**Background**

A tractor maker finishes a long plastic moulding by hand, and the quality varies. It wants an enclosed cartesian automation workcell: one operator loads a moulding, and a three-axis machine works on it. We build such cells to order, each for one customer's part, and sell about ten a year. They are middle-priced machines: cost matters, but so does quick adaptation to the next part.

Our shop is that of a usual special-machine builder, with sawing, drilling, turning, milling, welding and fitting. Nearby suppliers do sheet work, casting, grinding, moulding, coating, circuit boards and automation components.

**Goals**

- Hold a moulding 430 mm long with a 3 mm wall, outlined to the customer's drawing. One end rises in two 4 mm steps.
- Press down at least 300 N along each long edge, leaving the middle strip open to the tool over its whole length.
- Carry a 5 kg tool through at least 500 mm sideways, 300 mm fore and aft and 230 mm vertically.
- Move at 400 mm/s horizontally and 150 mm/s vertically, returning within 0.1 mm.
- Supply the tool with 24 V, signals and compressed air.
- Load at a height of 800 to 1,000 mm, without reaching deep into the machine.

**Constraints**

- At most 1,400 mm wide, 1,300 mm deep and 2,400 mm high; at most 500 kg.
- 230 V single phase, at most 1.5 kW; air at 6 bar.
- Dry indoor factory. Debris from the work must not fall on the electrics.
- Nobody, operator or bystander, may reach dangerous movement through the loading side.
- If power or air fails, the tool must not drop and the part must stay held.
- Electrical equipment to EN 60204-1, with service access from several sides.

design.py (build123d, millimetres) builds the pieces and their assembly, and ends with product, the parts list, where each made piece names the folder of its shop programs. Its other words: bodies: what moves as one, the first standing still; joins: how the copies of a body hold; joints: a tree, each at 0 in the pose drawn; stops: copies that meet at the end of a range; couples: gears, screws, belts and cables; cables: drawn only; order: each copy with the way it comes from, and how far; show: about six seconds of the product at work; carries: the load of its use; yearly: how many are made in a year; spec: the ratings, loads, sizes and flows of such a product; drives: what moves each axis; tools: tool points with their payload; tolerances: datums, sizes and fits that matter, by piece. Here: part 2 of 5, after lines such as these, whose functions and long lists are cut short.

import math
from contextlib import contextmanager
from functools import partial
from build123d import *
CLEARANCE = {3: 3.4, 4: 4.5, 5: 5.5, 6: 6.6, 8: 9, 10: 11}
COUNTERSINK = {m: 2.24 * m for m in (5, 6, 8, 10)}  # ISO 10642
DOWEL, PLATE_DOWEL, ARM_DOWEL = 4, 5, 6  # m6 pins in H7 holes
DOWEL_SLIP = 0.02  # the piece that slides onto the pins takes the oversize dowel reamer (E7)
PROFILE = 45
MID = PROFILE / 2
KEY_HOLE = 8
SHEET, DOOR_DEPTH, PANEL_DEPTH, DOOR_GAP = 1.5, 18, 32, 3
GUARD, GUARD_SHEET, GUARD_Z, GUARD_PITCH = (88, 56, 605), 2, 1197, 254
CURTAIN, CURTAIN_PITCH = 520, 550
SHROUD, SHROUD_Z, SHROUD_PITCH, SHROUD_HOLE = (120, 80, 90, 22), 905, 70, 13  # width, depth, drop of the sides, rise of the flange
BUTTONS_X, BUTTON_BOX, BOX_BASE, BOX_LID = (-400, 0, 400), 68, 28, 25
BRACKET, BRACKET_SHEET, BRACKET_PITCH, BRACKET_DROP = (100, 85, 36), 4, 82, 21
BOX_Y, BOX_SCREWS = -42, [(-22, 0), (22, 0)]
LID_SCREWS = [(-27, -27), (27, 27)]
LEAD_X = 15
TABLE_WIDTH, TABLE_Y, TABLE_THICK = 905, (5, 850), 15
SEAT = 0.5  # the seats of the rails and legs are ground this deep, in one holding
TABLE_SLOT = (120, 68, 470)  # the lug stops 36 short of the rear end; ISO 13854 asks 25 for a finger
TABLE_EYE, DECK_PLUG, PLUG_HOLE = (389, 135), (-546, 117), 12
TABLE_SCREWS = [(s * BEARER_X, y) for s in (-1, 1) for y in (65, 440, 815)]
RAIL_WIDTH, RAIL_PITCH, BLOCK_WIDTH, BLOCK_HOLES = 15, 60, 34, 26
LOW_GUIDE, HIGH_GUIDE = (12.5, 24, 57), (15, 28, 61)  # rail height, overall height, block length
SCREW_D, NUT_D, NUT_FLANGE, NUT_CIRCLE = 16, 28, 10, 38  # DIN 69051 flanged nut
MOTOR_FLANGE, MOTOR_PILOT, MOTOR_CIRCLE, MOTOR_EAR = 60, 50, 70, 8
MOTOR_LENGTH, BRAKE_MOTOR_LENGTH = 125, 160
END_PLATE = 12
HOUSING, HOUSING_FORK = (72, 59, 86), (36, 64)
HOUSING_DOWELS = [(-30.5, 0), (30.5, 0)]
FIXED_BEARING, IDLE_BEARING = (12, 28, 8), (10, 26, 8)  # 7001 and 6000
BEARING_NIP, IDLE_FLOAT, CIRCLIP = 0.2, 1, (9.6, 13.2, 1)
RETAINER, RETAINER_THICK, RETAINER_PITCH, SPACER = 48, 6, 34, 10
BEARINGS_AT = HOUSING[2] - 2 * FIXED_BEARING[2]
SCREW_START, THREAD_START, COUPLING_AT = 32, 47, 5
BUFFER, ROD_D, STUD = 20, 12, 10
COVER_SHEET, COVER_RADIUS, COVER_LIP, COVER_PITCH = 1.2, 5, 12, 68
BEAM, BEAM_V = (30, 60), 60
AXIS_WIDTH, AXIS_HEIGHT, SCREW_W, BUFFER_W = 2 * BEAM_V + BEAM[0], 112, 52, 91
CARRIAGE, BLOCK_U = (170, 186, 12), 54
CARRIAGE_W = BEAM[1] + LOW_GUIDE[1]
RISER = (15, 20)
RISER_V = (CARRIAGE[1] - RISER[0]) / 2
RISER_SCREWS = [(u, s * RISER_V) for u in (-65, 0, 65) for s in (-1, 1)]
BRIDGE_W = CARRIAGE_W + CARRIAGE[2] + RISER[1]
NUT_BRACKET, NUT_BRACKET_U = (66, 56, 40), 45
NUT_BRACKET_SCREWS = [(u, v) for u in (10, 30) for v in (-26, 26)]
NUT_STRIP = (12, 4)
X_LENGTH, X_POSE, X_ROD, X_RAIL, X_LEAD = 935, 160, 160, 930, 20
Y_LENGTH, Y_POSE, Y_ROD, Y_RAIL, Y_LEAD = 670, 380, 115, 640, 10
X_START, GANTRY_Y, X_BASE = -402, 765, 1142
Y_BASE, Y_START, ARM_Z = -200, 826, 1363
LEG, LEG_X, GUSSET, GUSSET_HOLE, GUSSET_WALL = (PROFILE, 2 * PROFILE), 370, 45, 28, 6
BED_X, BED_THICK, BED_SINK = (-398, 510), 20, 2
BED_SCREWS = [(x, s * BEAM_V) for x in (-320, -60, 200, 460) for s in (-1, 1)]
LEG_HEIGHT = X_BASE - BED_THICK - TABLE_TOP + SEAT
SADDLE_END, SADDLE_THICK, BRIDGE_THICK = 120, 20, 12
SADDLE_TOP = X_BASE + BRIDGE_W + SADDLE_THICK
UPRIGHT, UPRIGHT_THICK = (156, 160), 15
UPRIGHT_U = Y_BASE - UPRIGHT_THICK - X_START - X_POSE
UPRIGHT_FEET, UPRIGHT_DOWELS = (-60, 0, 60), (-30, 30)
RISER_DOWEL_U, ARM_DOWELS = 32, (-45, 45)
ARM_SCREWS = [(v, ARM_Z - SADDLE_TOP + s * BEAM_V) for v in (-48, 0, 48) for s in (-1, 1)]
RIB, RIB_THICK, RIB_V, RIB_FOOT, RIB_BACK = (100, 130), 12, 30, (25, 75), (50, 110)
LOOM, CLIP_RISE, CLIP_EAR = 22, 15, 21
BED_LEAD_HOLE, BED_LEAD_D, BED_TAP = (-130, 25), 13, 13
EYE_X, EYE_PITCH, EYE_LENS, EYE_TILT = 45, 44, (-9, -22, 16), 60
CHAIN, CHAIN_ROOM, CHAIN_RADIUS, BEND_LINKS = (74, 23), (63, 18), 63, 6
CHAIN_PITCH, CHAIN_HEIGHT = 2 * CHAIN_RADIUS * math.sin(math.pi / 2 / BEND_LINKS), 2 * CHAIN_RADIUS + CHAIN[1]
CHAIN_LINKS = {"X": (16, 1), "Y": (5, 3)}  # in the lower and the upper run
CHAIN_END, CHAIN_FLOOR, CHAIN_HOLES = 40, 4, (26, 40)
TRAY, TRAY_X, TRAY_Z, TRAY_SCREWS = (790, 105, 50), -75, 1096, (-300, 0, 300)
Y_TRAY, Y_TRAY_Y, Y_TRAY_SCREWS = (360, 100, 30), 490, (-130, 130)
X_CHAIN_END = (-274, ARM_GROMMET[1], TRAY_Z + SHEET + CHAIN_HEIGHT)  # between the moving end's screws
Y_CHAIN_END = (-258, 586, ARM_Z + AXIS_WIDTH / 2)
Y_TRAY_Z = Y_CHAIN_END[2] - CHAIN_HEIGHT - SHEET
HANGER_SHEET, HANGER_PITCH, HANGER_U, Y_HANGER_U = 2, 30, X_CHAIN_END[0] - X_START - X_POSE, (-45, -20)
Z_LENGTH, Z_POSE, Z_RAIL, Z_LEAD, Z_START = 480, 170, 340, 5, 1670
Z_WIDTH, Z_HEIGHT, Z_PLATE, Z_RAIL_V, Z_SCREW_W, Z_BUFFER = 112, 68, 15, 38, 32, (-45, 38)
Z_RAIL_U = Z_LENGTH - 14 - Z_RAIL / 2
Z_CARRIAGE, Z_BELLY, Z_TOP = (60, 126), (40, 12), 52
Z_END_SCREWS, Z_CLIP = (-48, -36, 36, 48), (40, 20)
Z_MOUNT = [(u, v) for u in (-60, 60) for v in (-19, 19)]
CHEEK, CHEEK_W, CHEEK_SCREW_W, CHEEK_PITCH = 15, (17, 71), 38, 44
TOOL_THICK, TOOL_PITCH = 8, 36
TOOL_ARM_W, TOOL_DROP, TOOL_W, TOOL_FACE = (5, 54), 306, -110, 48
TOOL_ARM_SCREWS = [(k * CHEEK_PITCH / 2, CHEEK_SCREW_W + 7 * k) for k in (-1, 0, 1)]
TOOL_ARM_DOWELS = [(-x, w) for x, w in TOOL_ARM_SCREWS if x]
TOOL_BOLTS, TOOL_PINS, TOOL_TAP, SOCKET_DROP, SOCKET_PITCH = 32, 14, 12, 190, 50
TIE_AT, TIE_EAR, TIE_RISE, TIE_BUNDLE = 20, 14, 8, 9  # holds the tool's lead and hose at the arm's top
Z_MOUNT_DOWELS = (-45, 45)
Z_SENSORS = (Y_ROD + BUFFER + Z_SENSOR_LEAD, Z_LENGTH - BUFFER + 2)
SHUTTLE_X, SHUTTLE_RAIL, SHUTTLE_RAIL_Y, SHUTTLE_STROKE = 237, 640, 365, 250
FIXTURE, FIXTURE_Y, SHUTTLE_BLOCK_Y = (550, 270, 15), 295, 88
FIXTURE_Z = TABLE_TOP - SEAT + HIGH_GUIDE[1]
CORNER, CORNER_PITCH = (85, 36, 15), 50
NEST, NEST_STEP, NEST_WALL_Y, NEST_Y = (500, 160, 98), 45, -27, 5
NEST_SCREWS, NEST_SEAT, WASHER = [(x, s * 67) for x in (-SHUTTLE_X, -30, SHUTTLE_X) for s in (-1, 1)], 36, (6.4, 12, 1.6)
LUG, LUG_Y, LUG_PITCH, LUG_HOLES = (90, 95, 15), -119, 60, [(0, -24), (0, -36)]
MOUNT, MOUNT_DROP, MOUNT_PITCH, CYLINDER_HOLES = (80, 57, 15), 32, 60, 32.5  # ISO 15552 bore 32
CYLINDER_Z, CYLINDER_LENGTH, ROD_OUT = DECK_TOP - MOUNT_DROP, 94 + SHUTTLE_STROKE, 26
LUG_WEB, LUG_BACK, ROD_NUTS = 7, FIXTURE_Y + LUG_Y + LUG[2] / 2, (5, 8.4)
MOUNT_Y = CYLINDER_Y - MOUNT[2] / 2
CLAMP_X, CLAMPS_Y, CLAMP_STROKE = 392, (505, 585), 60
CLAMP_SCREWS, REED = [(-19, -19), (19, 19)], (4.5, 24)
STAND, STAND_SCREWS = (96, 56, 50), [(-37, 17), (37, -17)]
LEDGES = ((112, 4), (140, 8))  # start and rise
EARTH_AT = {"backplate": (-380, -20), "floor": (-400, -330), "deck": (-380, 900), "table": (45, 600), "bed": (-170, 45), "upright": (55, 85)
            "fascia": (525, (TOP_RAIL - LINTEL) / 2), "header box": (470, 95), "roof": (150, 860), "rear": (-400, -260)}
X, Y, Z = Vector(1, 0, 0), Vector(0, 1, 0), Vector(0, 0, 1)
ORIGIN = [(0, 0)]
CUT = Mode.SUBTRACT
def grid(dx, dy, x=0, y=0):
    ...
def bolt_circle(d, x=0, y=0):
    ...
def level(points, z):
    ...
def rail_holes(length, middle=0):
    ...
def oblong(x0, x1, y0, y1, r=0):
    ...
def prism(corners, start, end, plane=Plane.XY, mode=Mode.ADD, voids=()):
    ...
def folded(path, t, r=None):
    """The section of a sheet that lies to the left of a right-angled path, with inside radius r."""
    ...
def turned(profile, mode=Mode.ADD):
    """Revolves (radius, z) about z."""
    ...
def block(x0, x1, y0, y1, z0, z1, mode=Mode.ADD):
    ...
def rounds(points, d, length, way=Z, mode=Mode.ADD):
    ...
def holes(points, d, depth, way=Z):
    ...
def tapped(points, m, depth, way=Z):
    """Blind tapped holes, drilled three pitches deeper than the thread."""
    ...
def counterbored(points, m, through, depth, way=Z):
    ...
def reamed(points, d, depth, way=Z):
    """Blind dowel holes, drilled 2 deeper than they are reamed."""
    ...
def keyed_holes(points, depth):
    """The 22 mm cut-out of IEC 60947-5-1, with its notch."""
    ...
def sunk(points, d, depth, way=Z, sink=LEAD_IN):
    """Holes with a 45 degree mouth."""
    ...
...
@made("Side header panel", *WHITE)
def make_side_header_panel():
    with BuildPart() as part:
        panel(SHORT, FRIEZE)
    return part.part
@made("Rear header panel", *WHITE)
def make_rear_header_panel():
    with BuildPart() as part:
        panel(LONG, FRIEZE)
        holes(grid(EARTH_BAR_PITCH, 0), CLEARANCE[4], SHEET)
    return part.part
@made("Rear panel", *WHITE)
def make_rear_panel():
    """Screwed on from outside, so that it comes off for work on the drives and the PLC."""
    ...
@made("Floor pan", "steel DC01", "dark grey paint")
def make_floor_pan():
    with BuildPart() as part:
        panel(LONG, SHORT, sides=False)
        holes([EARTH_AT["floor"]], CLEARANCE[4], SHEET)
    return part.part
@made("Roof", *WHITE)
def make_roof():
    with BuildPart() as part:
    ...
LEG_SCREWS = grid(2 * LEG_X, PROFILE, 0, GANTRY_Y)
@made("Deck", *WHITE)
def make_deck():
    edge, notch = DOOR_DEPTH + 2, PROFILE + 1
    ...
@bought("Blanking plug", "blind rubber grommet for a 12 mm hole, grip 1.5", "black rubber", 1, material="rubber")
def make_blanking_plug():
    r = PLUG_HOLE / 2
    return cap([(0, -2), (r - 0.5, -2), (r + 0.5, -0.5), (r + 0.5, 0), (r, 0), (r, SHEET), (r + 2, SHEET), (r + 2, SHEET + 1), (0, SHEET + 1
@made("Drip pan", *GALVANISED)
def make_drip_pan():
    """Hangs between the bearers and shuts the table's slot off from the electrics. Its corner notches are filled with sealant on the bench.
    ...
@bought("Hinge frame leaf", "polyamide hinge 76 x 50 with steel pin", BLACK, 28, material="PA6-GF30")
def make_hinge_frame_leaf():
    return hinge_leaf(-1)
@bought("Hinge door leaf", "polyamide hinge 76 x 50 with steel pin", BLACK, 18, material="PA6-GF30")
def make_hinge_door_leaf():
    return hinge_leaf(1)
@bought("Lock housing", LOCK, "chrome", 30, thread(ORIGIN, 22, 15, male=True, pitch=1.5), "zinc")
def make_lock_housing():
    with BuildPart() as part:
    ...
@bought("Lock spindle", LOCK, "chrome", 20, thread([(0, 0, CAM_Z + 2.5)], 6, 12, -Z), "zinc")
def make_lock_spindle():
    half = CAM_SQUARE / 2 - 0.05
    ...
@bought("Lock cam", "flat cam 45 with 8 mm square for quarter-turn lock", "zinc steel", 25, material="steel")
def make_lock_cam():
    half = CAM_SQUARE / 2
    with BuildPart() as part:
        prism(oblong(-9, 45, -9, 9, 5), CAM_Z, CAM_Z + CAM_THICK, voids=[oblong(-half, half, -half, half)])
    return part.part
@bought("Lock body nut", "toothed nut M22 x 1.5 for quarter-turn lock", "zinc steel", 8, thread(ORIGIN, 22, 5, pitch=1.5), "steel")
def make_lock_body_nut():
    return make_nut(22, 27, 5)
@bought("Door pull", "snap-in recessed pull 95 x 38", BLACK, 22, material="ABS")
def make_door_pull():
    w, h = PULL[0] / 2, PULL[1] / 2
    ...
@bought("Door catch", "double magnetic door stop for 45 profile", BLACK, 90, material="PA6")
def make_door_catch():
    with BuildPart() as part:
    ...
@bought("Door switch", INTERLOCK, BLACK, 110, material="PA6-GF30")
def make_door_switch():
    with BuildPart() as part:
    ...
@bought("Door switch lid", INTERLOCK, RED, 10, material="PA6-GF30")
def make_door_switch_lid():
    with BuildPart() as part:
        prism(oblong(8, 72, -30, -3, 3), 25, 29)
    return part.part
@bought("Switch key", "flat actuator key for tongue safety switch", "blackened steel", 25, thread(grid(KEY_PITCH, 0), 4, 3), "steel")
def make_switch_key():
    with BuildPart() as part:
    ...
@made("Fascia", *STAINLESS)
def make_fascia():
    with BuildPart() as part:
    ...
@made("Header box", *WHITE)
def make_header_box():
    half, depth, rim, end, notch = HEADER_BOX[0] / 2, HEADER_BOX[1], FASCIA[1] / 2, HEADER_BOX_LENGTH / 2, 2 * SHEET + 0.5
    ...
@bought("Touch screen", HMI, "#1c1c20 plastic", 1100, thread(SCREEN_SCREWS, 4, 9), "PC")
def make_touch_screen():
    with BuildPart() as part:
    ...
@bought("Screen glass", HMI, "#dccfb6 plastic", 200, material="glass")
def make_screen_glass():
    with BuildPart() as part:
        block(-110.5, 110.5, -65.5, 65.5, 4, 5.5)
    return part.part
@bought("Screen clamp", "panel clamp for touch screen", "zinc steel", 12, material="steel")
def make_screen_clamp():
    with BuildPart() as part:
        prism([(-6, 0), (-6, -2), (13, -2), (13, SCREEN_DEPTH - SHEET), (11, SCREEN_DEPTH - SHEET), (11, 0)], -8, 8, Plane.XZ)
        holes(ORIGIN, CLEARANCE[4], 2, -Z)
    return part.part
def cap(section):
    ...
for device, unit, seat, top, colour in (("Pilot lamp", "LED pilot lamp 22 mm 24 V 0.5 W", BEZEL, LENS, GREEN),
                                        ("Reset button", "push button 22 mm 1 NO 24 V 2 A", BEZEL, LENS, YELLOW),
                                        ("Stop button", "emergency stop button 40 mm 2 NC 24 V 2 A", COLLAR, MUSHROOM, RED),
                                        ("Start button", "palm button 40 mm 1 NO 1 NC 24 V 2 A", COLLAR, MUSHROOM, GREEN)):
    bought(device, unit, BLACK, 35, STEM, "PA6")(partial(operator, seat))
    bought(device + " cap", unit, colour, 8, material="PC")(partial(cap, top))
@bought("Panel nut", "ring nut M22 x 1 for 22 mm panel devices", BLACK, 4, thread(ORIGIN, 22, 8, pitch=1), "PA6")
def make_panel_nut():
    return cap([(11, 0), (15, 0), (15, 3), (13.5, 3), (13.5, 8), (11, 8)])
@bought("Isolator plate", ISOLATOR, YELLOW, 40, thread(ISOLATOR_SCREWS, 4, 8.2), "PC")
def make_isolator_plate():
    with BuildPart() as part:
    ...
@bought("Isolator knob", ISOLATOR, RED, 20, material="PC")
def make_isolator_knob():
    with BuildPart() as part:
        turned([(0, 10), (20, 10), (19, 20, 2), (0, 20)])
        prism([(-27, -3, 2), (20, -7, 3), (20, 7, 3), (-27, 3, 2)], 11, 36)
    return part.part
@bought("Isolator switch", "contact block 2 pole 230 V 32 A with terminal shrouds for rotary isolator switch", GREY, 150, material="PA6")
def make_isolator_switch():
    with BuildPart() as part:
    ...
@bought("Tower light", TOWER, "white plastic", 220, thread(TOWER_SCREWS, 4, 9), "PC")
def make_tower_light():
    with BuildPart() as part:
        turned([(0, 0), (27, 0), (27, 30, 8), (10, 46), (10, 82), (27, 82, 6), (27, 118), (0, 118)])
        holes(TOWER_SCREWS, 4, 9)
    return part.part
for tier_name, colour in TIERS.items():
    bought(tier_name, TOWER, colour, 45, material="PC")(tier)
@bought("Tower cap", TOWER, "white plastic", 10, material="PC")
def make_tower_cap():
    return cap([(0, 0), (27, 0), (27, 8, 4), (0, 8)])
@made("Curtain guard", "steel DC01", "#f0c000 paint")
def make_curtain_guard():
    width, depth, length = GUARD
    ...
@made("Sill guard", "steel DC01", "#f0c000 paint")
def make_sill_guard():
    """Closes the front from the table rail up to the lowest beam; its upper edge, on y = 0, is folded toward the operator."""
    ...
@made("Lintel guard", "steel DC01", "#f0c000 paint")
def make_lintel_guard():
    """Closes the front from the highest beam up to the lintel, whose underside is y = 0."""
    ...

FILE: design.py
@made("Button shroud", "steel DC01", "#f0c000 paint")
def make_button_shroud():
    """A hood over a start button, open to the operator and closed behind by the sill guard."""
    width, depth, drop, rise = SHROUD
    half, notch = width / 2, 2 * GUARD_SHEET + 0.5
    with BuildPart() as part:
        prism(folded([(-depth, 0), (0, 0), (0, rise)], GUARD_SHEET), notch - half, half - notch, Plane.YZ)
        prism(folded([(half, -drop), (half, GUARD_SHEET), (-half, GUARD_SHEET), (-half, -drop)], GUARD_SHEET), notch, depth, Plane.XZ)
        holes(level(grid(SHROUD_PITCH, 0), SHROUD_HOLE), CLEARANCE[4], GUARD_SHEET, -Y)
    return part.part


@bought("Light curtain", "safety light curtain type 4, 520 mm, resolution 14, response 8 ms, 24 V 5 W (emitter or receiver)", BLACK, 600, material="aluminium")
def make_light_curtain():
    with BuildPart() as part:
        prism(oblong(-14, 14, 0, 32, 4), -CURTAIN / 2, CURTAIN / 2, Plane.XZ)
        block(-10, 10, -CURTAIN_PITCH / 2 - 10, CURTAIN_PITCH / 2 + 10, 0, 2)
        holes(grid(0, CURTAIN_PITCH), CLEARANCE[6], 2)
    return part.part


@made("Button bracket", "mild steel S235", "black paint")
def make_button_bracket():
    width, depth, height = BRACKET
    with BuildPart() as part:
        prism(folded([(-depth, 0), (0, 0), (0, height)], BRACKET_SHEET), -width / 2, width / 2, Plane.YZ)
        fillet(part.edges().filter_by(Axis.Z).group_by(Axis.Y)[0], 5)
        holes([(x, y + BOX_Y) for x, y in BOX_SCREWS], 4, BRACKET_SHEET)
        holes(level(grid(BRACKET_PITCH, 0), BRACKET_DROP), CLEARANCE[6], BRACKET_SHEET, -Y)
        holes([(LEAD_X, 0, BRACKET_DROP)], KEY_HOLE, BRACKET_SHEET, -Y)
    return part.part


BOX = "one-hole control box 68 x 68 x 53"


def box_shell(height, floor_at):
    half = BUTTON_BOX / 2
    prism(oblong(-half, half, -half, half, 6), 0, height)
    prism(oblong(3 - half, half - 3, 3 - half, half - 3, 3), *((3, height) if floor_at == 0 else (0, height - 3)), mode=CUT)
    rounds(LID_SCREWS, 10, height)
    entry = BRACKET_DROP - BRACKET_SHEET  # the seam arches over the cable entry on each side
    rounds([(x, 0, entry - BOX_BASE * bool(floor_at)) for x in (-half, half - 3)], 2 * entry - 2, 3, X, CUT if floor_at else Mode.ADD)


def box_base(gland):
    with BuildPart() as part:
        box_shell(BOX_BASE, 0)
        holes(level(LID_SCREWS, BOX_BASE), 4, 12, -Z)
        holes(BOX_SCREWS, CLEARANCE[4], 3)
        if gland:
            holes([(BUTTON_BOX / 2, 0, BRACKET_DROP - BRACKET_SHEET)], 16, 3, -X)
        else:
            holes([(LEAD_X, BUTTON_BOX / 2, BRACKET_DROP - BRACKET_SHEET)], KEY_HOLE, 3, -Y)
    return part.part


LID_THREADS = thread(level(LID_SCREWS, BOX_BASE), 4, 12, -Z)


@bought("Button box", BOX + ", base, rear entry", "#d4d4d6 plastic", 45, LID_THREADS, "PC")
def make_button_box():
    return box_base(False)


@bought("Gland box", BOX + ", base, side entry", "#d4d4d6 plastic", 45,
        LID_THREADS + thread([(BUTTON_BOX / 2, 0, BRACKET_DROP - BRACKET_SHEET)], 16, 3, -X, pitch=1.5), "PC")
def make_gland_box():
    return box_base(True)


@bought("Button box lid", BOX + ", lid", "#2c3038 plastic", 40, material="PC")
def make_button_box_lid():
    with BuildPart() as part:
        box_shell(BOX_LID, BOX_LID)
        chamfer(part.edges().group_by(Axis.Z)[-1], 2)
        keyed_holes(ORIGIN, BOX_LID)
        prism(oblong(-17, 17, -29, 17), BOX_LID, BOX_LID + 1, voids=[oblong(-15.5, 15.5, -27.5, 15.5)])  # rim of the legend holder
        counterbored(level(LID_SCREWS, BOX_LID), 4, BOX_LID, 9, -Z)
    return part.part


# ---------------------------------------------------------------- table and portal
GUSSET_WAYS = (X, -X)
MOUNT_SCREWS = grid(MOUNT_PITCH, 0, 0, MOUNT_Y)
STANDS = [(s * CLAMP_X, y) for y in CLAMPS_Y for s in (-1, 1)]
TABLE_THREADS = {4: [Vector(s * SHUTTLE_X, y) for s in (-1, 1) for y in rail_holes(SHUTTLE_RAIL, SHUTTLE_RAIL_Y)] + [Vector(EARTH_AT["table"])],
                 8: [Vector(stand) + p for stand in STANDS for p in STAND_SCREWS]
                 + [Vector(s * LEG_X, GANTRY_Y + MID) + way * (MID + GUSSET_HOLE) for s in (-1, 1) for way in GUSSET_WAYS] + [Vector(TABLE_EYE)]}
TABLE_SEATS = [(s * x - width / 2, s * x + width / 2, y - length / 2, y + length / 2) for s in (-1, 1) for x, y, width, length in (
    (SHUTTLE_X, SHUTTLE_RAIL_Y, RAIL_WIDTH + 2, SHUTTLE_RAIL + 4), (LEG_X, GANTRY_Y, LEG[0] + 2 * GUSSET + 4, LEG[1] + 4))]


@made("Table", "mild steel S235", "#8b8072 paint")
def make_table():
    with BuildPart() as part:
        prism(oblong(-TABLE_WIDTH / 2, TABLE_WIDTH / 2, *TABLE_Y, 15), 0, TABLE_THICK)
        prism(oblong(-TABLE_SLOT[0] / 2, TABLE_SLOT[0] / 2, *TABLE_SLOT[1:], 8), 0, TABLE_THICK, mode=CUT)
        sunk(level(TABLE_SCREWS, TABLE_THICK), CLEARANCE[8], TABLE_THICK, -Z, (COUNTERSINK[8] - CLEARANCE[8]) / 2)
        sunk(level(MOUNT_SCREWS, TABLE_THICK), CLEARANCE[6], TABLE_THICK, -Z, (COUNTERSINK[6] - CLEARANCE[6]) / 2)
        holes(LEG_SCREWS, CLEARANCE[10], TABLE_THICK)
        for seat in TABLE_SEATS:
            block(*seat, TABLE_THICK - SEAT, TABLE_THICK, CUT)
        for m, points in TABLE_THREADS.items():
            holes(points, m, TABLE_THICK)
    return part.part


@made("Gantry leg", *EXTRUSION)
def make_gantry_leg():
    with BuildPart() as part:
        profile(LEG_SECTION, LEG_HEIGHT)
    return part.part


BED_GUSSETS, BED_LEGS = grid(2 * (LEG_X - MID - GUSSET_HOLE), 0, 0, MID), grid(2 * LEG_X, PROFILE)
BED_EYE = level(grid(EYE_PITCH, 0, EYE_X, -AXIS_WIDTH / 2), BED_THICK / 2)
BED_TRAY = [(TRAY_X + x, AXIS_WIDTH / 2, BED_THICK / 2) for x in TRAY_SCREWS]


@made("Gantry bed", "mild steel S235", "zinc steel")
def make_gantry_bed():
    """Steel, because the arm's moment twists it between the legs."""
    with BuildPart() as part:
        block(*BED_X, -AXIS_WIDTH / 2, AXIS_WIDTH / 2, 0, BED_THICK)
        sunk(level(BED_LEGS, BED_THICK), CLEARANCE[10], BED_THICK, -Z, (COUNTERSINK[10] - CLEARANCE[10]) / 2)
        sunk(BED_SCREWS, CLEARANCE[6], BED_THICK, sink=(COUNTERSINK[6] - CLEARANCE[6]) / 2 + BED_SINK)
        holes(BED_GUSSETS, 8, BED_THICK)
        tapped([EARTH_AT["bed"]], 4, BED_TAP)
        holes([BED_LEAD_HOLE], BED_LEAD_D, BED_THICK)
        tapped(BED_EYE, 4, BED_TAP, Y)
        tapped(BED_TRAY, 6, BED_TAP, -Y)
    return part.part


@bought("Part sensor", "photoelectric sensor PNP 24 V 100 mA, laser spot with background suppression to 300 mm, on its angled bracket", BLACK, 25, material="PBT")
def make_part_sensor():
    """Looks down between two raised fingers at the middle of the nest's floor, once the shuttle is in."""
    with BuildPart() as part:
        with Locations(Pos(EYE_LENS) * Rot(EYE_TILT, 0, 0)):
            Box(12, 20, 28, align=(Align.CENTER, Align.CENTER, Align.MAX))
            Cylinder(4, 2, mode=CUT)
        split(bisect_by=Plane.XY)
        prism(oblong(-30, 30, -25, 7, 3), 0, 2)
        block(-3, 14, -22, 4, 2, 14)
        holes(grid(EYE_PITCH, 17, 0, -8.5), CLEARANCE[4], 2)
    return part.part


def end_screws(x=0, y=0):
    return grid(0, CHAIN_HOLES[1], x, y)


def fixed_end(axis):
    """How far the screws of a chain's fixed end lie beyond those of its moving end."""
    lower, upper = CHAIN_LINKS[axis]
    return (lower - upper) * CHAIN_PITCH


def tray(size, screws, screw_z, chain_end):
    length, width, height = size
    prism(folded([(0, height), (0, 0), (width, 0), (width, height / 3)], SHEET), -length / 2, length / 2, Plane.YZ)
    holes([(x, 0, screw_z) for x in screws], CLEARANCE[6], SHEET, Y)
    holes(end_screws(*chain_end), CLEARANCE[4], SHEET)


TRAY_SCREW_Z, Y_TRAY_SCREW_Z = X_BASE - BED_THICK / 2 - TRAY_Z, ARM_Z - BEAM_V - Y_TRAY_Z
TRAY_END = (X_CHAIN_END[0] + fixed_end("X") - TRAY_X, X_CHAIN_END[1] - GANTRY_Y - AXIS_WIDTH / 2)
Y_TRAY_END = (Y_CHAIN_END[1] + fixed_end("Y") - Y_TRAY_Y, Y_BASE - Y_CHAIN_END[0])
TRAY_CLIP = (TRAY[0] / 2 - 20, TRAY_END[1] - CLIP_EAR)


@made("Cable tray", *GALVANISED)
def make_cable_tray():
    with BuildPart() as part:
        tray(TRAY, TRAY_SCREWS, TRAY_SCREW_Z, TRAY_END)
        holes([TRAY_CLIP], CLEARANCE[4], SHEET)
    return part.part


@made("Y cable tray", *GALVANISED)
def make_y_cable_tray():
    with BuildPart() as part:
        tray(Y_TRAY, Y_TRAY_SCREWS, Y_TRAY_SCREW_Z, Y_TRAY_END)
    return part.part


HANGER_WALL, HANGER_TOP = GANTRY_Y + CARRIAGE[1] / 2 - X_CHAIN_END[1], SADDLE_TOP - X_CHAIN_END[2]
HANGER_SCREWS = level(grid(HANGER_PITCH, 0, 0, HANGER_WALL + HANGER_SHEET), HANGER_TOP - SADDLE_THICK / 2)
Y_HANGER_STEP, Y_HANGER_CLIP = ARM_Z + CARRIAGE[1] / 2 - Y_CHAIN_END[2], (-14, -125)
Y_HANGER_SCREWS = [(Y_START - Y_POSE - u - Y_CHAIN_END[1], Y_CHAIN_END[0] - Y_BASE - BRIDGE_W - BRIDGE_THICK / 2) for u in Y_HANGER_U]


@made("Cable hanger", *GALVANISED)
def make_cable_hanger():
    with BuildPart() as part:
        prism(folded([(HANGER_WALL, HANGER_TOP), (HANGER_WALL, 0), (CHAIN[0] / 2, 0)], HANGER_SHEET), -25, 25, Plane.YZ)
        holes(HANGER_SCREWS, CLEARANCE[6], HANGER_SHEET, -Y)
        holes(end_screws(), CLEARANCE[4], HANGER_SHEET)
    return part.part


@made("Y cable hanger", *GALVANISED)
def make_y_cable_hanger():
    """Reaches from the bridge plate's upper edge over the arm."""
    (x, y), wall, top = min(Y_HANGER_SCREWS), -CHAIN[0] / 2 - HANGER_SHEET, Y_HANGER_STEP + HANGER_SHEET
    edge = y - BRIDGE_THICK / 2 + 0.5
    with BuildPart() as part:
        prism(folded([(edge, Y_HANGER_STEP), (wall, Y_HANGER_STEP), (wall, 0), (CHAIN[0] / 2, 0)], HANGER_SHEET), -20, 20, Plane.YZ)
        prism([(-20, wall - 20), (x - 12, edge + 40), (x - 12, edge), (-20, edge)], Y_HANGER_STEP, top)
        holes(end_screws() + Y_HANGER_SCREWS + [Y_HANGER_CLIP], CLEARANCE[4], top)
    return part.part


def chain_run(pivots, inside, outside, floor, open_links=0):
    """Links from pivot to pivot in the x z plane, and after the last the end bracket with its comb for cable ties."""
    height, bar = CHAIN[1] - 0.6 * bool(open_links), (CHAIN[1] - CHAIN_ROOM[1]) / 2
    links = [Location(((a[0] + b[0]) / 2, (a[1] + b[1]) / 2), math.degrees(math.atan2(b[1] - a[1], b[0] - a[0]))) for a, b in zip(pivots, pivots[1:])]
    x, z = pivots[-1]
    with BuildPart() as part:
        with BuildSketch(Plane.XZ.offset(inside), Plane.XZ.offset(-outside)):
            with Locations(*pivots):
                Circle(height / 2)
            with Locations(*links):
                Rectangle(CHAIN_PITCH, height - 2)
            with Locations((x + CHAIN_END / 2, z)):
                Rectangle(CHAIN_END, height - 2)
            with Locations(*pivots):
                Circle(3, mode=CUT)
        extrude(amount=outside - inside)
        with BuildSketch(Plane.XZ):
            with Locations(*links[open_links:]):
                with Locations(*grid(0, CHAIN[1] - bar)):
                    Rectangle(12, bar)
        extrude(amount=outside, both=True)
        block(x + 14, x + CHAIN_END, -outside, outside, floor, floor + CHAIN_FLOOR)
        with Locations(*[(x + CHAIN_END, 10 * k, floor) for k in range(-2, 3)]):
            Box(12, 4, 2 * CHAIN_FLOOR, mode=CUT)
        holes(level(end_screws(x + CHAIN_HOLES[0]), floor), 4, CHAIN_FLOOR)
    return part.part


# A chain's links roll from one run into the other; here the bend goes with the upper run and rides astride the lower
def lower_run(count):
    return chain_run([(k * CHAIN_PITCH, CHAIN[1] / 2) for k in range(count + 1)], CHAIN_ROOM[0] / 2, CHAIN_ROOM[0] / 2 + 2.5, 0)


def upper_run(count):
    angles = [k * math.pi / BEND_LINKS for k in range(BEND_LINKS)]
    bend = [(-CHAIN_RADIUS * math.sin(a), CHAIN_HEIGHT / 2 - CHAIN_RADIUS * math.cos(a)) for a in angles]
    level_run = [(k * CHAIN_PITCH, CHAIN_HEIGHT - CHAIN[1] / 2) for k in range(count + 1)]
    return chain_run(bend + level_run, CHAIN[0] / 2 - 2.5, CHAIN[0] / 2, CHAIN_HEIGHT - CHAIN_FLOOR, 2)


for axis_name, counts in CHAIN_LINKS.items():
    unit = f"energy chain {CHAIN_ROOM[1]} x {CHAIN_ROOM[0]} R{CHAIN_RADIUS}, {sum(counts) + BEND_LINKS} links, with end brackets and strain relief combs"
    for run_name, maker, count, more, floor_z in (("lower", lower_run, counts[0], 2, 0), ("upper", upper_run, counts[1], 2 + BEND_LINKS, CHAIN_HEIGHT - CHAIN_FLOOR)):
        inserts = thread(level(end_screws(count * CHAIN_PITCH + CHAIN_HOLES[0]), floor_z), 4, CHAIN_FLOOR)
        bought(f"{axis_name} chain {run_name} run", unit, BLACK, 16 * (count + more), inserts, "PA6-GF30")(partial(maker, count))


@bought("Loom clip", "P-clip for a 22 mm cable loom", BLACK, 6, material="PA6")
def make_loom_clip():
    with BuildPart() as part:
        rounds([(-7, CLIP_EAR, CLIP_RISE)], 2 * CLIP_RISE - 2, 14, X)
        block(-7, 7, -6, CLIP_EAR + 4, 0, 2)
        holes([(-7, CLIP_EAR, CLIP_RISE)], LOOM + 0.4, 14, X)
        holes(ORIGIN, CLEARANCE[4], 2)
    return part.part


@bought("Lead clip", "screw-on cable tie mount M4 with its tie, for a 9 mm bundle", BLACK, 2, material="PA6")
def make_lead_clip():
    with BuildPart() as part:
        prism(oblong(-6, TIE_EAR + 5, -6, 6, 2), 0, 2)
        block(TIE_EAR - 2.5, TIE_EAR + 2.5, -4, 4, 2, TIE_RISE)
        rounds([(TIE_EAR - 2.5, 0, TIE_RISE)], TIE_BUNDLE + 3, 5, X)
        holes([(TIE_EAR - 2.5, 0, TIE_RISE)], TIE_BUNDLE + 0.4, 5, X)
        holes(ORIGIN, CLEARANCE[4], 2)
    return part.part


# ---------------------------------------------------------------- guides
LOW_UNIT, HIGH_UNIT = "linear guide EGH15CA on rail EGR15U", "linear guide HGH15CA on rail HGR15R"


def rail_section(height, play=0):
    half = RAIL_WIDTH / 2 + play
    side = [(half, 0), (half, height - 7.5), (half - 1.5, height - 6), (half - 1.5, height - 4.5), (half, height - 3), (half, height + play)]
    return side + [(-v, w) for v, w in side[::-1]]


def guide_rail(length, size):
    with BuildPart() as part:
        prism(rail_section(size[0]), -length / 2, length / 2, Plane.YZ)
        counterbored([(u, 0, size[0]) for u in rail_holes(length)], 4, size[0], 5.3, -Z)
    return part.part


def guide_block(size):
    rail_height, height, length = size
    half = BLOCK_WIDTH / 2
    with BuildPart() as part:
        block(-20, 20, -half, half, 4.5, height)
        block(-length / 2, length / 2, 0.5 - half, half - 0.5, 4.5, height - 1)
        rounds([(length / 2, 0, height - 5.5)], 5, 2, X)
        prism(rail_section(rail_height, 0.03), -length, length, Plane.YZ, CUT)
        holes(level(grid(BLOCK_HOLES, BLOCK_HOLES), height), 4, 6.5, -Z)
    return part.part


for rail_name, rail_length, guide, unit, kg_per_m in (("X rail", X_RAIL, LOW_GUIDE, LOW_UNIT, 1.25), ("Y rail", Y_RAIL, LOW_GUIDE, LOW_UNIT, 1.25),
                                                      ("Z rail", Z_RAIL, LOW_GUIDE, LOW_UNIT, 1.25), ("Shuttle rail", SHUTTLE_RAIL, HIGH_GUIDE, HIGH_UNIT, 1.45)):
    bought(rail_name, unit, "steel", round(rail_length * kg_per_m), material="bearing steel")(partial(guide_rail, rail_length, guide))
for block_name, guide, unit, block_grams in (("Guide block", LOW_GUIDE, LOW_UNIT, 150), ("Shuttle block", HIGH_GUIDE, HIGH_UNIT, 180)):
    bought(block_name, unit, "steel", block_grams, thread(level(grid(BLOCK_HOLES, BLOCK_HOLES), guide[1]), 4, 6.5, -Z), "bearing steel")(partial(guide_block, guide))


# ---------------------------------------------------------------- drive head: z along the screw
def servo(length):
    """Flange face on z = 0, body behind it, power and encoder sockets toward +x."""
    half, relief = MOTOR_FLANGE / 2, 19.5
    with BuildPart() as part:
        prism(oblong(-half, half, -half, half, 3), 30 - length, 0)
        with Locations(*level(grid(MOTOR_FLANGE, MOTOR_FLANGE), -MOTOR_EAR - length / 2)):
            Box(2 * (half - relief), 2 * (half - relief), length, mode=CUT)
        turned([(0, -length), (28, -length, 6), (28, 30 - length), (0, 30 - length)])
        rounds(ORIGIN, MOTOR_PILOT - 0.03, 3)
        for z in motor_sockets(length):
            block(24, 42, -10, 10, z - 10, z + 10)
        holes(bolt_circle(MOTOR_CIRCLE), CLEARANCE[5], MOTOR_EAR, -Z)
        turned([(0, -75), (16.5, -75), (16.5, -15), (7.03, -15), (7.03, 3), (0, 3)], CUT)
    return part.part


def motor_sockets(length):
    return 50 - length, 18 - length


def rotor():
    return cap([(0, -74.95), (16, -74.95), (16, -15.05), (7, -15.05), (7, 29.5), (6.5, 30), (0, 30)])


for motor_name, motor_length, unit, motor_grams in (
        ("Servo", MOTOR_LENGTH, "AC servo motor 230 V 400 W 1.27 Nm 3000 rpm with absolute encoder", 950),
        ("Brake servo", BRAKE_MOTOR_LENGTH, "AC servo motor 230 V 400 W 1.27 Nm 3000 rpm with absolute encoder and 24 V brake", 1400)):
    bought(motor_name + " stator", unit, "black paint", motor_grams, material="aluminium")(partial(servo, motor_length))
    bought(motor_name + " rotor", unit, "steel", 400, material="steel")(rotor)


def ball_screw(length):
    """z is measured from the motor plate, and the idle plate stands at length."""
    fixed, idle, body, end = FIXED_BEARING[0] / 2, IDLE_BEARING[0] / 2, SCREW_D / 2, length + END_PLATE - 1
    root, near, far = CIRCLIP[0] / 2, length + IDLE_BEARING[2], length + IDLE_BEARING[2] + CIRCLIP[2] + 0.1
    return cap([(0, SCREW_START), (4.5, SCREW_START), (5, SCREW_START + 0.5), (5, THREAD_START), (fixed - 0.5, THREAD_START), (fixed, THREAD_START + 0.5),
                (fixed, HOUSING[2]), (body, HOUSING[2]), (body, length - 1), (body - 1, length), (idle, length),
                (idle, near), (root, near), (root, far), (idle, far), (idle, end - 0.5), (idle - 0.5, end), (0, end)])


def ball_nut():
    with BuildPart() as part:
        turned([(SCREW_D / 2 + 0.03, -NUT_FLANGE), (24, -NUT_FLANGE), (24, 0), (NUT_D / 2 - 0.02, 0), (NUT_D / 2 - 0.02, 36), (NUT_D / 2 - 1, 37), (SCREW_D / 2 + 0.03, 37)])
        for s in (-1, 1):
            block(-24, 24, s * 20, s * 25, -NUT_FLANGE, 0, CUT)
        holes(bolt_circle(NUT_CIRCLE) + grid(NUT_CIRCLE, 0), CLEARANCE[5], NUT_FLANGE, -Z)
    return part.part


for axis_name, axis_length, axis_lead in (("X", X_LENGTH, X_LEAD), ("Y", Y_LENGTH, Y_LEAD), ("Z", Z_LENGTH, Z_LEAD)):
    unit = f"ball screw 16 x {axis_lead} C7 with flanged nut, ends machined"
    lock_thread = thread([(0, 0, THREAD_START)], 12, BEARINGS_AT - SPACER + 3 - THREAD_START, male=True, pitch=1)
    bought(axis_name + " ball screw", unit, "steel", round(1.4 * axis_length), lock_thread, "hardened steel")(partial(ball_screw, axis_length))
    bought(axis_name + " ball nut", unit, "steel", 200, material="hardened steel")(ball_nut)

for bearing_name, unit, (bore, outside, bearing_width), race, words in (
        ("Thrust bearing", "angular contact ball bearing 7001 12 x 28 x 8", FIXED_BEARING, 17.1, dict(finish="steel", material="bearing steel")),
        ("Idle bearing", "BEARING 6000", IDLE_BEARING, 15.1, {})):
    bought(bearing_name + " inner", unit, **words)(partial(cap, oblong(bore / 2, race / 2, 0, bearing_width)))
    bought(bearing_name + " outer", unit, **words)(partial(cap, oblong(race / 2 + 0.03, outside / 2, 0, bearing_width)))


@bought("Circlip", "circlip DIN 471 10 x 1", "blackened steel", 0.3, material="spring steel", flexible=True)
def make_circlip():
    bore, outside, thick = CIRCLIP
    with BuildPart() as part:
        rounds(ORIGIN, outside, thick)
        prism(oblong(0, 8, -3.5, 3.5, 1), 0, thick)
        holes(ORIGIN, bore, thick)
        holes(grid(0, 4, 6.3), 1.5, thick)
        block(0, outside, -0.5, 0.5, 0, thick, CUT)
    return part.part


@bought("Bearing lock nut", "ball screw lock nut M12 x 1 with brass-tipped locking screw", "blackened steel", 15, thread(ORIGIN, 12, 8, pitch=1), "steel")
def make_bearing_lock_nut():
    with BuildPart() as part:
        prism(oblong(-9.5, 9.5, -9.5, 9.5, 4), 0, 8)
        holes(ORIGIN, 12, 8)
        holes([(0, 9.5, 4)], 2, 1.5, -Y)
    return part.part


@bought("Coupling", "backlash-free jaw coupling 30 x 40, clamp hubs 14 and 10, 7 Nm", "aluminium", 60, material="aluminium")
def make_coupling():
    with BuildPart() as part:
        turned([(7, 0), (15, 0), (15, 14), (14, 14), (14, 26), (15, 26), (15, 40), (5, 40), (5, 26), (0, 26), (0, 14), (7, 14)])
        holes([(10.5, 15, z) for z in (6, 34)], 5.5, 11, -Y)
    return part.part


@made("Bearing housing", *PLATE)
def make_bearing_housing():
    """The outer rings stand proud of the face, so that the retainer clamps them."""
    (width, height), length, (gap, reach) = HOUSING[:2], HOUSING[2] - BEARING_NIP, HOUSING_FORK
    with BuildPart() as part:
        fork = [(-width / 2, 0), (-gap / 2, 0), (-gap / 2, reach, 11), (gap / 2, reach, 11), (gap / 2, 0), (width / 2, 0), (width / 2, length), (-width / 2, length)]
        prism(fork, -height / 2, height / 2, Plane.XZ)
        sunk([(0, 0, length)], FIXED_BEARING[1], length - BEARINGS_AT, -Z)
        holes([(0, 0, length)], 22, length - reach + 2, -Z)
        tapped(level(grid(RETAINER_PITCH, RETAINER_PITCH), length), 4, 10, -Z)
        tapped(bolt_circle(MOTOR_CIRCLE), 5, 12)
        holes(HOUSING_DOWELS, DOWEL, 8)
        holes(HOUSING_DOWELS, DOWEL - 0.2, 10)
    return part.part


@made("Bearing retainer", *PLATE)
def make_bearing_retainer():
    half = RETAINER / 2
    with BuildPart() as part:
        prism(oblong(-half, half, -half, half, 5), 0, RETAINER_THICK)
        holes(ORIGIN, 22, RETAINER_THICK)
        holes(grid(RETAINER_PITCH, RETAINER_PITCH), CLEARANCE[4], RETAINER_THICK)
    return part.part


SPACER_D = (12.1, 17)


@made("Bearing spacer", *BRIGHT)
def make_bearing_spacer():
    return cap(oblong(SPACER_D[0] / 2, SPACER_D[1] / 2, 0, SPACER))


STUD_RELIEF, ROD_TAP = (4.6, 2), 11


def buffer_rod(length):
    neck, relief = STUD_RELIEF[0] / 2, STUD_RELIEF[1]
    with BuildPart() as part:
        turned([(0, -STUD), (2.3, -STUD), (3, 0.7 - STUD), (3, -relief), (neck, -relief), (neck, 0), (ROD_D / 2, 0), (ROD_D / 2, length), (0, length)])
        tapped([(0, 0, length)], 6, ROD_TAP, -Z)
    return part.part


@made("Long buffer rod", *BRIGHT)
def make_long_buffer_rod():
    return buffer_rod(X_ROD)


@made("Short buffer rod", *BRIGHT)
def make_short_buffer_rod():
    return buffer_rod(Y_ROD)

for rod_name in ("Long buffer rod", "Short buffer rod"):
    PIECES[rod_name]["threads"] = thread([(0, 0, -STUD)], 6, STUD - STUD_RELIEF[1], male=True)


@bought("Buffer", "polyurethane buffer 16 x 20 with M6 stud, 95 Shore A", "black rubber", 9, thread(ORIGIN, 6, 9, -Z, True), "TPU")
def make_buffer():
    return cap([(0, -9), (3, -9), (3, 0), (8, 0), (8, BUFFER, 2), (0, BUFFER)])


def end_plate(width, height, screw_w, buffer, motor):
    """x is v and y is w; the inner face lies on z = 0 and the outer on z = END_PLATE."""
    corner = COVER_RADIUS + 0.5
    prism([(-width / 2, 0), (width / 2, 0), (width / 2, height, corner), (-width / 2, height, corner)], 0, END_PLATE)
    if motor:
        sunk([(0, screw_w, END_PLATE)], MOTOR_PILOT, 3.5, -Z)  # pilot of a 60 mm servo flange
        holes([(0, screw_w)], 34, END_PLATE)
        holes(bolt_circle(MOTOR_CIRCLE, 0, screw_w), CLEARANCE[5], END_PLATE)
        holes([(v, screw_w + w) for v, w in HOUSING_DOWELS], DOWEL + DOWEL_SLIP, END_PLATE)
    else:
        sunk([(0, screw_w)], IDLE_BEARING[1], IDLE_BEARING[2] + IDLE_FLOAT)  # H7: the outer ring floats
        holes([(0, screw_w)], 19, END_PLATE)
    holes([buffer], 6, END_PLATE)
    tapped([(s * COVER_PITCH / 2, height, END_PLATE / 2) for s in (-1, 1)], 4, 9, -Y)


BEAM_CORES = [(s * BEAM_V, BEAM[1] / 2 + w) for s in (-1, 1) for _, w in BEAM_SECTION["cores"]]


def long_end_plate(motor):
    with BuildPart() as part:
        end_plate(AXIS_WIDTH, AXIS_HEIGHT, SCREW_W, (0, BUFFER_W), motor)
        counterbored(level(BEAM_CORES, END_PLATE), 8, END_PLATE, 7, -Z)
        if motor:
            reamed([(v, 0, END_PLATE / 2) for v in ARM_DOWELS], ARM_DOWEL + DOWEL_SLIP, 12, Y)  # pins the arm to its upright
    return part.part


def z_end_plate(motor):
    with BuildPart() as part:
        end_plate(Z_WIDTH, Z_HEIGHT, Z_SCREW_W, (Z_BUFFER[0] * (-1 if motor else 1), Z_BUFFER[1]), motor)
        tapped([(v, 0, END_PLATE / 2) for v in Z_END_SCREWS], 5, 13, Y)
    return part.part


@made("Motor plate", *PLATE)
def make_motor_plate():
    return long_end_plate(True)


@made("Idle plate", *PLATE)
def make_idle_plate():
    return long_end_plate(False)


@made("Z motor plate", *PLATE)
def make_z_motor_plate():
    return z_end_plate(True)


@made("Z idle plate", *PLATE)
def make_z_idle_plate():
    return z_end_plate(False)


def cover(length, width):
    half = width / 2 + 0.3 + COVER_SHEET
    with BuildPart() as part:
        section = folded([(-half, COVER_LIP), (-half, 0), (half, 0), (half, COVER_LIP)], COVER_SHEET, COVER_RADIUS)
        prism(section, -length / 2 - END_PLATE, length / 2 + END_PLATE, Plane.YZ)
        holes(grid(length + END_PLATE, COVER_PITCH), CLEARANCE[4], COVER_SHEET)
    return part.part


@made("X cover", *STAINLESS)
def make_x_cover():
    return cover(X_LENGTH, AXIS_WIDTH)


@made("Y cover", *STAINLESS)
def make_y_cover():
    return cover(Y_LENGTH, AXIS_WIDTH)


@made("Z cover", *STAINLESS)
def make_z_cover():
    return cover(Z_LENGTH, Z_WIDTH)


# ---------------------------------------------------------------- X and Y axes
@made("X beam", *EXTRUSION)
def make_x_beam():
    with BuildPart() as part:
        profile(BEAM_SECTION, X_LENGTH)
    return part.part


@made("Y beam", *EXTRUSION)
def make_y_beam():
    with BuildPart() as part:
        profile(BEAM_SECTION, Y_LENGTH)
    return part.part


def nut_strip(length):
    with BuildPart() as part:
        Box(length, *NUT_STRIP)
        holes([(u, 0, -NUT_STRIP[1] / 2) for u in rail_holes(length)], 4, NUT_STRIP[1])
    return part.part


@made("X nut strip", "mild steel S235", "zinc steel")
def make_x_nut_strip():
    return nut_strip(X_RAIL)


@made("Y nut strip", "mild steel S235", "zinc steel")
def make_y_nut_strip():
    return nut_strip(Y_RAIL)


CARRIAGE_BLOCKS = grid(2 * BLOCK_U, 2 * BEAM_V)
RISER_DOWELS = grid(0, 2 * RISER_V, RISER_DOWEL_U)
CARRIAGE_NUT_SCREWS = [(NUT_BRACKET_U + u, v) for u, v in NUT_BRACKET_SCREWS]


def block_screws(blocks):
    return [p for centre in blocks for p in grid(BLOCK_HOLES, BLOCK_HOLES, *centre)]


@made("Carriage plate", *PLATE)
def make_carriage_plate():
    length, width, thick = CARRIAGE
    with BuildPart() as part:
        block(-length / 2, length / 2, -width / 2, width / 2, 0, thick)
        counterbored(level(block_screws(CARRIAGE_BLOCKS), thick), 4, thick, 5, -Z)
        counterbored(level(CARRIAGE_NUT_SCREWS, thick), 5, thick, 5.5, -Z)
        holes(RISER_SCREWS, 6, thick)
        holes(RISER_DOWELS, PLATE_DOWEL, thick)
    return part.part


@made("Nut bracket", *PLATE)
def make_nut_bracket():
    (width, height, length), top = NUT_BRACKET, CARRIAGE_W - SCREW_W
    with BuildPart() as part:
        block(-width / 2, width / 2, top - height, top, 0, length)
        sunk(ORIGIN, NUT_D, length)
        tapped(bolt_circle(NUT_CIRCLE), 5, 12)
        tapped([(v, top, u) for u, v in NUT_BRACKET_SCREWS], 5, 15, -Y)
    return part.part


@made("Riser", *PLATE)
def make_riser():
    with BuildPart() as part:
        block(-CARRIAGE[0] / 2, CARRIAGE[0] / 2, -RISER[0] / 2, RISER[0] / 2, 0, RISER[1])
        holes([(u, 0) for u, v in RISER_SCREWS if v > 0], CLEARANCE[6], RISER[1])
        holes([(RISER_DOWEL_U, 0)], PLATE_DOWEL + DOWEL_SLIP, RISER[1])
    return part.part


SADDLE_SCREWS = [(UPRIGHT_U + UPRIGHT_THICK / 2, v) for v in UPRIGHT_FEET] + [(UPRIGHT_U - u, s * RIB_V) for u in RIB_FOOT for s in (-1, 1)]
SADDLE_DOWELS, SADDLE_CLIP = [(UPRIGHT_U + UPRIGHT_THICK / 2, v) for v in UPRIGHT_DOWELS], (-76, 0)


@made("Saddle", *PLATE)
def make_saddle():
    with BuildPart() as part:
        block(-CARRIAGE[0] / 2, SADDLE_END, -CARRIAGE[1] / 2, CARRIAGE[1] / 2, 0, SADDLE_THICK)
        counterbored(level(RISER_SCREWS, SADDLE_THICK), 6, SADDLE_THICK, SADDLE_THICK - 5, -Z)
        counterbored(SADDLE_SCREWS, 6, SADDLE_THICK, 11)
        holes(RISER_DOWELS + SADDLE_DOWELS, PLATE_DOWEL + DOWEL_SLIP, SADDLE_THICK)
        tapped([(*SADDLE_CLIP, SADDLE_THICK)], 4, 10, -Z)
        tapped(level(grid(HANGER_PITCH, 0, HANGER_U, CARRIAGE[1] / 2), SADDLE_THICK / 2), 6, 13, -Y)
    return part.part


RIB_SCREWS = [(s * RIB_V, w) for s in (-1, 1) for w in RIB_BACK]
ARM_PINS = [(Y_START + END_PLATE / 2 - GANTRY_Y, ARM_Z - SADDLE_TOP + v) for v in ARM_DOWELS]


@made("Arm upright", *PLATE)
def make_arm_upright():
    with BuildPart() as part:
        block(-UPRIGHT[0] / 2, UPRIGHT[0] / 2, 0, UPRIGHT[1], 0, UPRIGHT_THICK)
        counterbored(ARM_SCREWS, 6, UPRIGHT_THICK, 6)
        counterbored(level(RIB_SCREWS, UPRIGHT_THICK), 6, UPRIGHT_THICK, 7, -Z)
        tapped([(v, 0, UPRIGHT_THICK / 2) for v in UPRIGHT_FEET], 6, 13, Y)
        reamed([(v, 0, UPRIGHT_THICK / 2) for v in UPRIGHT_DOWELS], PLATE_DOWEL, 10, Y)
        holes(ARM_PINS, ARM_DOWEL, UPRIGHT_THICK)
        tapped([EARTH_AT["upright"]], 4, 10)
    return part.part


@made("Arm rib", *PLATE)
def make_arm_rib():
    with BuildPart() as part:
        prism([(0, 0), (RIB[0], 0), (RIB[0], 15), (20, RIB[1]), (0, RIB[1])], -RIB_THICK / 2, RIB_THICK / 2)
        tapped([(u, 0, 0) for u in RIB_FOOT], 6, 13, Y)
        tapped([(0, w, 0) for w in RIB_BACK], 6, 14, X)
    return part.part


@made("Bridge plate", *PLATE)
def make_bridge_plate():
    with BuildPart() as part:
        block(-CARRIAGE[0] / 2, CARRIAGE[0] / 2, -CARRIAGE[1] / 2, CARRIAGE[1] / 2, 0, BRIDGE_THICK)
        counterbored(level(RISER_SCREWS, BRIDGE_THICK), 6, BRIDGE_THICK, BRIDGE_THICK - 5, -Z)
        holes([(v, u) for u, v in Z_MOUNT], 6, BRIDGE_THICK)
        holes(RISER_DOWELS, PLATE_DOWEL + DOWEL_SLIP, BRIDGE_THICK)
        holes([(0, u) for u in Z_MOUNT_DOWELS], PLATE_DOWEL, BRIDGE_THICK)
        tapped([(u, -CARRIAGE[1] / 2, BRIDGE_THICK / 2) for u in Y_HANGER_U], 4, 10, Y)
    return part.part


SENSOR = (18, 30, 10)


@bought("Limit sensor", "inductive proximity sensor PNP NC 24 V 200 mA, 4 mm on all metals, flat 30 x 18 x 10", "#e07a18 plastic", 20, material="PBT")
def make_limit_sensor():
    with BuildPart() as part:
        prism(oblong(-SENSOR[1] / 2, SENSOR[1] / 2, -SENSOR[0] / 2, SENSOR[0] / 2, 2), 0, SENSOR[2])
        counterbored([(0, 0, SENSOR[2])], 4, SENSOR[2], 5, -Z)
    return part.part


# ---------------------------------------------------------------- Z axis
Z_BASE_SCREWS = [(u, v) for u in (-END_PLATE / 2, Z_LENGTH + END_PLATE / 2) for v in Z_END_SCREWS]
Z_MOUNT_SCREWS = [(Z_START - ARM_Z + u, v) for u, v in Z_MOUNT]
Z_BLOCKS = grid(0, 2 * Z_RAIL_V)
Z_MOUNT_PINS = [(Z_START - ARM_Z + u, 0) for u in Z_MOUNT_DOWELS]
TOOL_SCREWS = grid(TOOL_PITCH, Z_CARRIAGE[1] + CHEEK)


@made("Z base", *PLATE)
def make_z_base():
    with BuildPart() as part:
        block(-END_PLATE, Z_LENGTH + END_PLATE, -Z_WIDTH / 2, Z_WIDTH / 2, -Z_PLATE, 0)
        holes([(u, s * Z_RAIL_V) for s in (-1, 1) for u in rail_holes(Z_RAIL, Z_RAIL_U)] + [(u, 0) for u in Z_SENSORS] + [Z_CLIP, EARTH_AT["slide"]], 4, Z_PLATE, -Z)
        counterbored(Z_MOUNT_SCREWS, 6, Z_PLATE, 6, -Z)
        counterbored(level(Z_BASE_SCREWS, -Z_PLATE), 5, Z_PLATE, 5.5)
        holes(Z_MOUNT_PINS, PLATE_DOWEL + DOWEL_SLIP, Z_PLATE, -Z)
    return part.part


@made("Z carriage", *PLATE)
def make_z_carriage():
    (length, width), seat = Z_CARRIAGE, LOW_GUIDE[1]
    with BuildPart() as part:
        block(-length / 2, length / 2, -width / 2, width / 2, seat, Z_TOP)
        block(-length / 2, length / 2, -Z_BELLY[0] / 2, Z_BELLY[0] / 2, Z_BELLY[1], seat)
        sunk([(length / 2, 0, Z_SCREW_W)], NUT_D, length, -X)
        tapped([(length / 2, v, w) for v, w in bolt_circle(NUT_CIRCLE, 0, Z_SCREW_W)], 5, 12, -X)
        counterbored(level(block_screws(Z_BLOCKS), Z_TOP), 4, Z_TOP - seat, 8, -Z)
        tapped(level(grid(CHEEK_PITCH, 0, 0, -width / 2), CHEEK_SCREW_W), 5, 12, Y)
        tapped([(-x, width / 2, w) for x, w in TOOL_ARM_SCREWS], 5, 12, -Y)
        reamed([(-x, width / 2, w) for x, w in TOOL_ARM_DOWELS], DOWEL, 8, -Y)
    return part.part


@made("Z cheek", *PLATE)
def make_z_cheek():
    with BuildPart() as part:
        block(-Z_CARRIAGE[0] / 2, Z_CARRIAGE[0] / 2, *CHEEK_W, 0, CHEEK)
        counterbored(level(grid(CHEEK_PITCH, 0, 0, CHEEK_SCREW_W), CHEEK), 5, CHEEK, 5.5, -Z)
        holes(grid(20, 14, 0, CHEEK_SCREW_W), 5, CHEEK)  # M5 and a pilot for a second tool or a camera
        holes([(0, CHEEK_SCREW_W)], ARM_DOWEL, CHEEK)
        tapped(TOOL_PLATE_HOLES, 4, 11, -Y)
    return part.part


TOOL_BOLT_HOLES, TOOL_PIN_HOLES = (level(grid(pitch, 0, -TOOL_DROP, TOOL_W), CHEEK / 2) for pitch in (TOOL_BOLTS, TOOL_PINS))
TOOL_PLATE_HOLES = level(grid(TOOL_PITCH, 0, 0, CHEEK_W[1]), CHEEK / 2)
SOCKET_HOLES = level(grid(SOCKET_PITCH, 0, -SOCKET_DROP, TOOL_ARM_W[0]), CHEEK / 2)
TIE_HOLE = (TIE_AT - TIE_EAR, TOOL_ARM_W[0], CHEEK / 2)


@made("Tool arm", "mild steel S235", "zinc steel")
def make_tool_arm(face=TOOL_W):
    """The carriage's rear cheek. It runs down behind the slide and cranks back under the arm, which brings the tool over the whole nest."""
    half, (left, right), low, high = Z_CARRIAGE[0] / 2, TOOL_ARM_W, -TOOL_DROP - TOOL_FACE / 2, TOOL_FACE / 2 - TOOL_DROP
    with BuildPart() as part:
        prism([(half, left), (half, CHEEK_W[1]), (-half, CHEEK_W[1]), (-half, right, 8), (low, right, 20), (low, face), (high, face), (high, left, 15)], 0, CHEEK)
        sunk(level(TOOL_ARM_SCREWS, CHEEK), CLEARANCE[5], CHEEK, -Z, (COUNTERSINK[5] - CLEARANCE[5]) / 2)
        holes(TOOL_ARM_DOWELS, DOWEL + DOWEL_SLIP, CHEEK)
        tapped(TOOL_PLATE_HOLES, 4, TOOL_TAP, -Y)
        tapped([*SOCKET_HOLES, TIE_HOLE], 4, TOOL_TAP, Y)
        tapped(TOOL_BOLT_HOLES, 6, TOOL_TAP, Y)  # the tool's face: two M6 and two 4 H7
        holes(TOOL_PIN_HOLES, DOWEL, TOOL_TAP, Y)
    return part.part


@bought("Tool socket", "tool connection block: keyed M12 socket 8 pin 24 V 2 A and push-in coupling 4 mm", BLACK, 40, material="PBT")
def make_tool_socket():
    with BuildPart() as part:
        block(-18, 18, -CHEEK / 2, CHEEK / 2, 0, 18)
        block(-SOCKET_PITCH / 2 - 6, SOCKET_PITCH / 2 + 6, -CHEEK / 2, CHEEK / 2, 0, 2)
        holes(grid(SOCKET_PITCH, 0), CLEARANCE[4], 2)
        holes([(-18, -1.5, 12)], 10, 12, X)
        holes([(-18, 4.3, 5.5)], 4, 12, X)
    return part.part


@made("Tool plate", *PLATE)
def make_tool_plate():
    half = Z_CARRIAGE[1] / 2 + CHEEK
    with BuildPart() as part:
        block(-Z_CARRIAGE[0] / 2, Z_CARRIAGE[0] / 2, -half, half, 0, TOOL_THICK)
        counterbored(level(TOOL_SCREWS, TOOL_THICK), 4, TOOL_THICK, 4.5, -Z)
    return part.part


# ---------------------------------------------------------------- shuttle
SHUTTLE_BLOCKS = grid(2 * SHUTTLE_X, 2 * SHUTTLE_BLOCK_Y)
CORNERS = grid(FIXTURE[0] - CORNER[0], FIXTURE[1] - CORNER[1])
CORNER_SCREWS = [p for corner in CORNERS for p in grid(CORNER_PITCH, 0, *corner)]


@made("Fixture plate", *PLATE)
def make_fixture_plate():
    length, width, thick = FIXTURE
    with BuildPart() as part:
        block(-length / 2, length / 2, -width / 2, width / 2, 0, thick)
        counterbored(level(block_screws(SHUTTLE_BLOCKS), thick), 4, thick, 8, -Z)
        counterbored(level(grid(LUG_PITCH, 0, 0, LUG_Y), thick), 6, thick, 7, -Z)
        holes(CORNER_SCREWS + [(x, NEST_Y + y) for x, y in NEST_SCREWS], 6, thick)
    return part.part


@made("Corner block", *PLATE)
def make_corner_block():
    length, width, thick = CORNER
    with BuildPart() as part:
        block(-length / 2, length / 2, -width / 2, width / 2, 0, thick)
        counterbored(level(grid(CORNER_PITCH, 0), thick), 6, thick, 7, -Z)
    return part.part


@made("Nest", *NYLON)
def make_nest():
    length, width, height = NEST
    front = -width / 2
    with BuildPart() as part:
        block(-length / 2, length / 2, front, width / 2, 0, NEST_STEP)
        prism([(-length / 2, NEST_WALL_Y), (-208, NEST_WALL_Y), (-208, 5), (-224, 12, 11), (-224, 52, 11), (220, 52, 11), (166, NEST_WALL_Y),
               (length / 2, NEST_WALL_Y), (length / 2, width / 2), (-length / 2, width / 2)], NEST_STEP, height)
        for start, rise in LEDGES:  # the cradle's rising end, in two ledges
            prism([(start, NEST_WALL_Y), (start, 52, 11), (start - 14, 52), (start - 14, width / 2), (length / 2, width / 2), (length / 2, NEST_WALL_Y)], NEST_STEP, NEST_STEP + rise)
        holes(NEST_SCREWS, CLEARANCE[6], NEST_SEAT)
        holes(level(NEST_SCREWS, NEST_SEAT), WASHER[1] + 1, height)
    return part.part


@made("Shuttle lug", *PLATE)
def make_shuttle_lug():
    width, height, thick = LUG
    with BuildPart() as part:
        prism([(-width / 2, 0), (-width / 2, -height, 15), (width / 2, -height, 15), (width / 2, 0)], -thick / 2, thick / 2)
        tapped(grid(LUG_PITCH, 0), 6, 14, -Y)
        holes([(0, CYLINDER_Z - FIXTURE_Z, thick / 2)], CLEARANCE[10], thick, -Z)
        holes(level(LUG_HOLES, thick / 2), 5, thick, -Z)
        holes([(0, CYLINDER_Z - FIXTURE_Z, thick / 2)], 26, thick - LUG_WEB, -Z)  # room for a socket
    return part.part


@made("Cylinder mount", *PLATE)
def make_cylinder_mount():
    width, height, thick = MOUNT
    with BuildPart() as part:
        block(-width / 2, width / 2, MOUNT_DROP - height, MOUNT_DROP, 0, thick)
        holes(ORIGIN, 30.2, thick)
        counterbored(level(grid(CYLINDER_HOLES, CYLINDER_HOLES), thick), 6, thick, 7, -Z)
        tapped(level(grid(MOUNT_PITCH, 0, 0, MOUNT_DROP), thick / 2), 6, 14, -Y)
    return part.part


SHUTTLE_UNIT = "pneumatic cylinder ISO 15552 32 x 250, cushioned, 10 bar, with flow fittings and two reed switches 24 V 100 mA"
CYLINDER_SCREWS = grid(CYLINDER_HOLES, CYLINDER_HOLES)
SHUTTLE_PORTS = (24, CYLINDER_LENGTH - 24)
SHUTTLE_REEDS = [(22.5, 0, 47 + z) for z in (0, SHUTTLE_STROKE)]


def reed_switch():
    side, length = REED
    with BuildPart() as part:
        block(0, side, -side / 2, side / 2, -length / 2, length / 2)
    return part.part


@bought("Shuttle reed switch", SHUTTLE_UNIT, BLACK, 4, material="PA6")
def make_shuttle_reed_switch():
    return reed_switch()
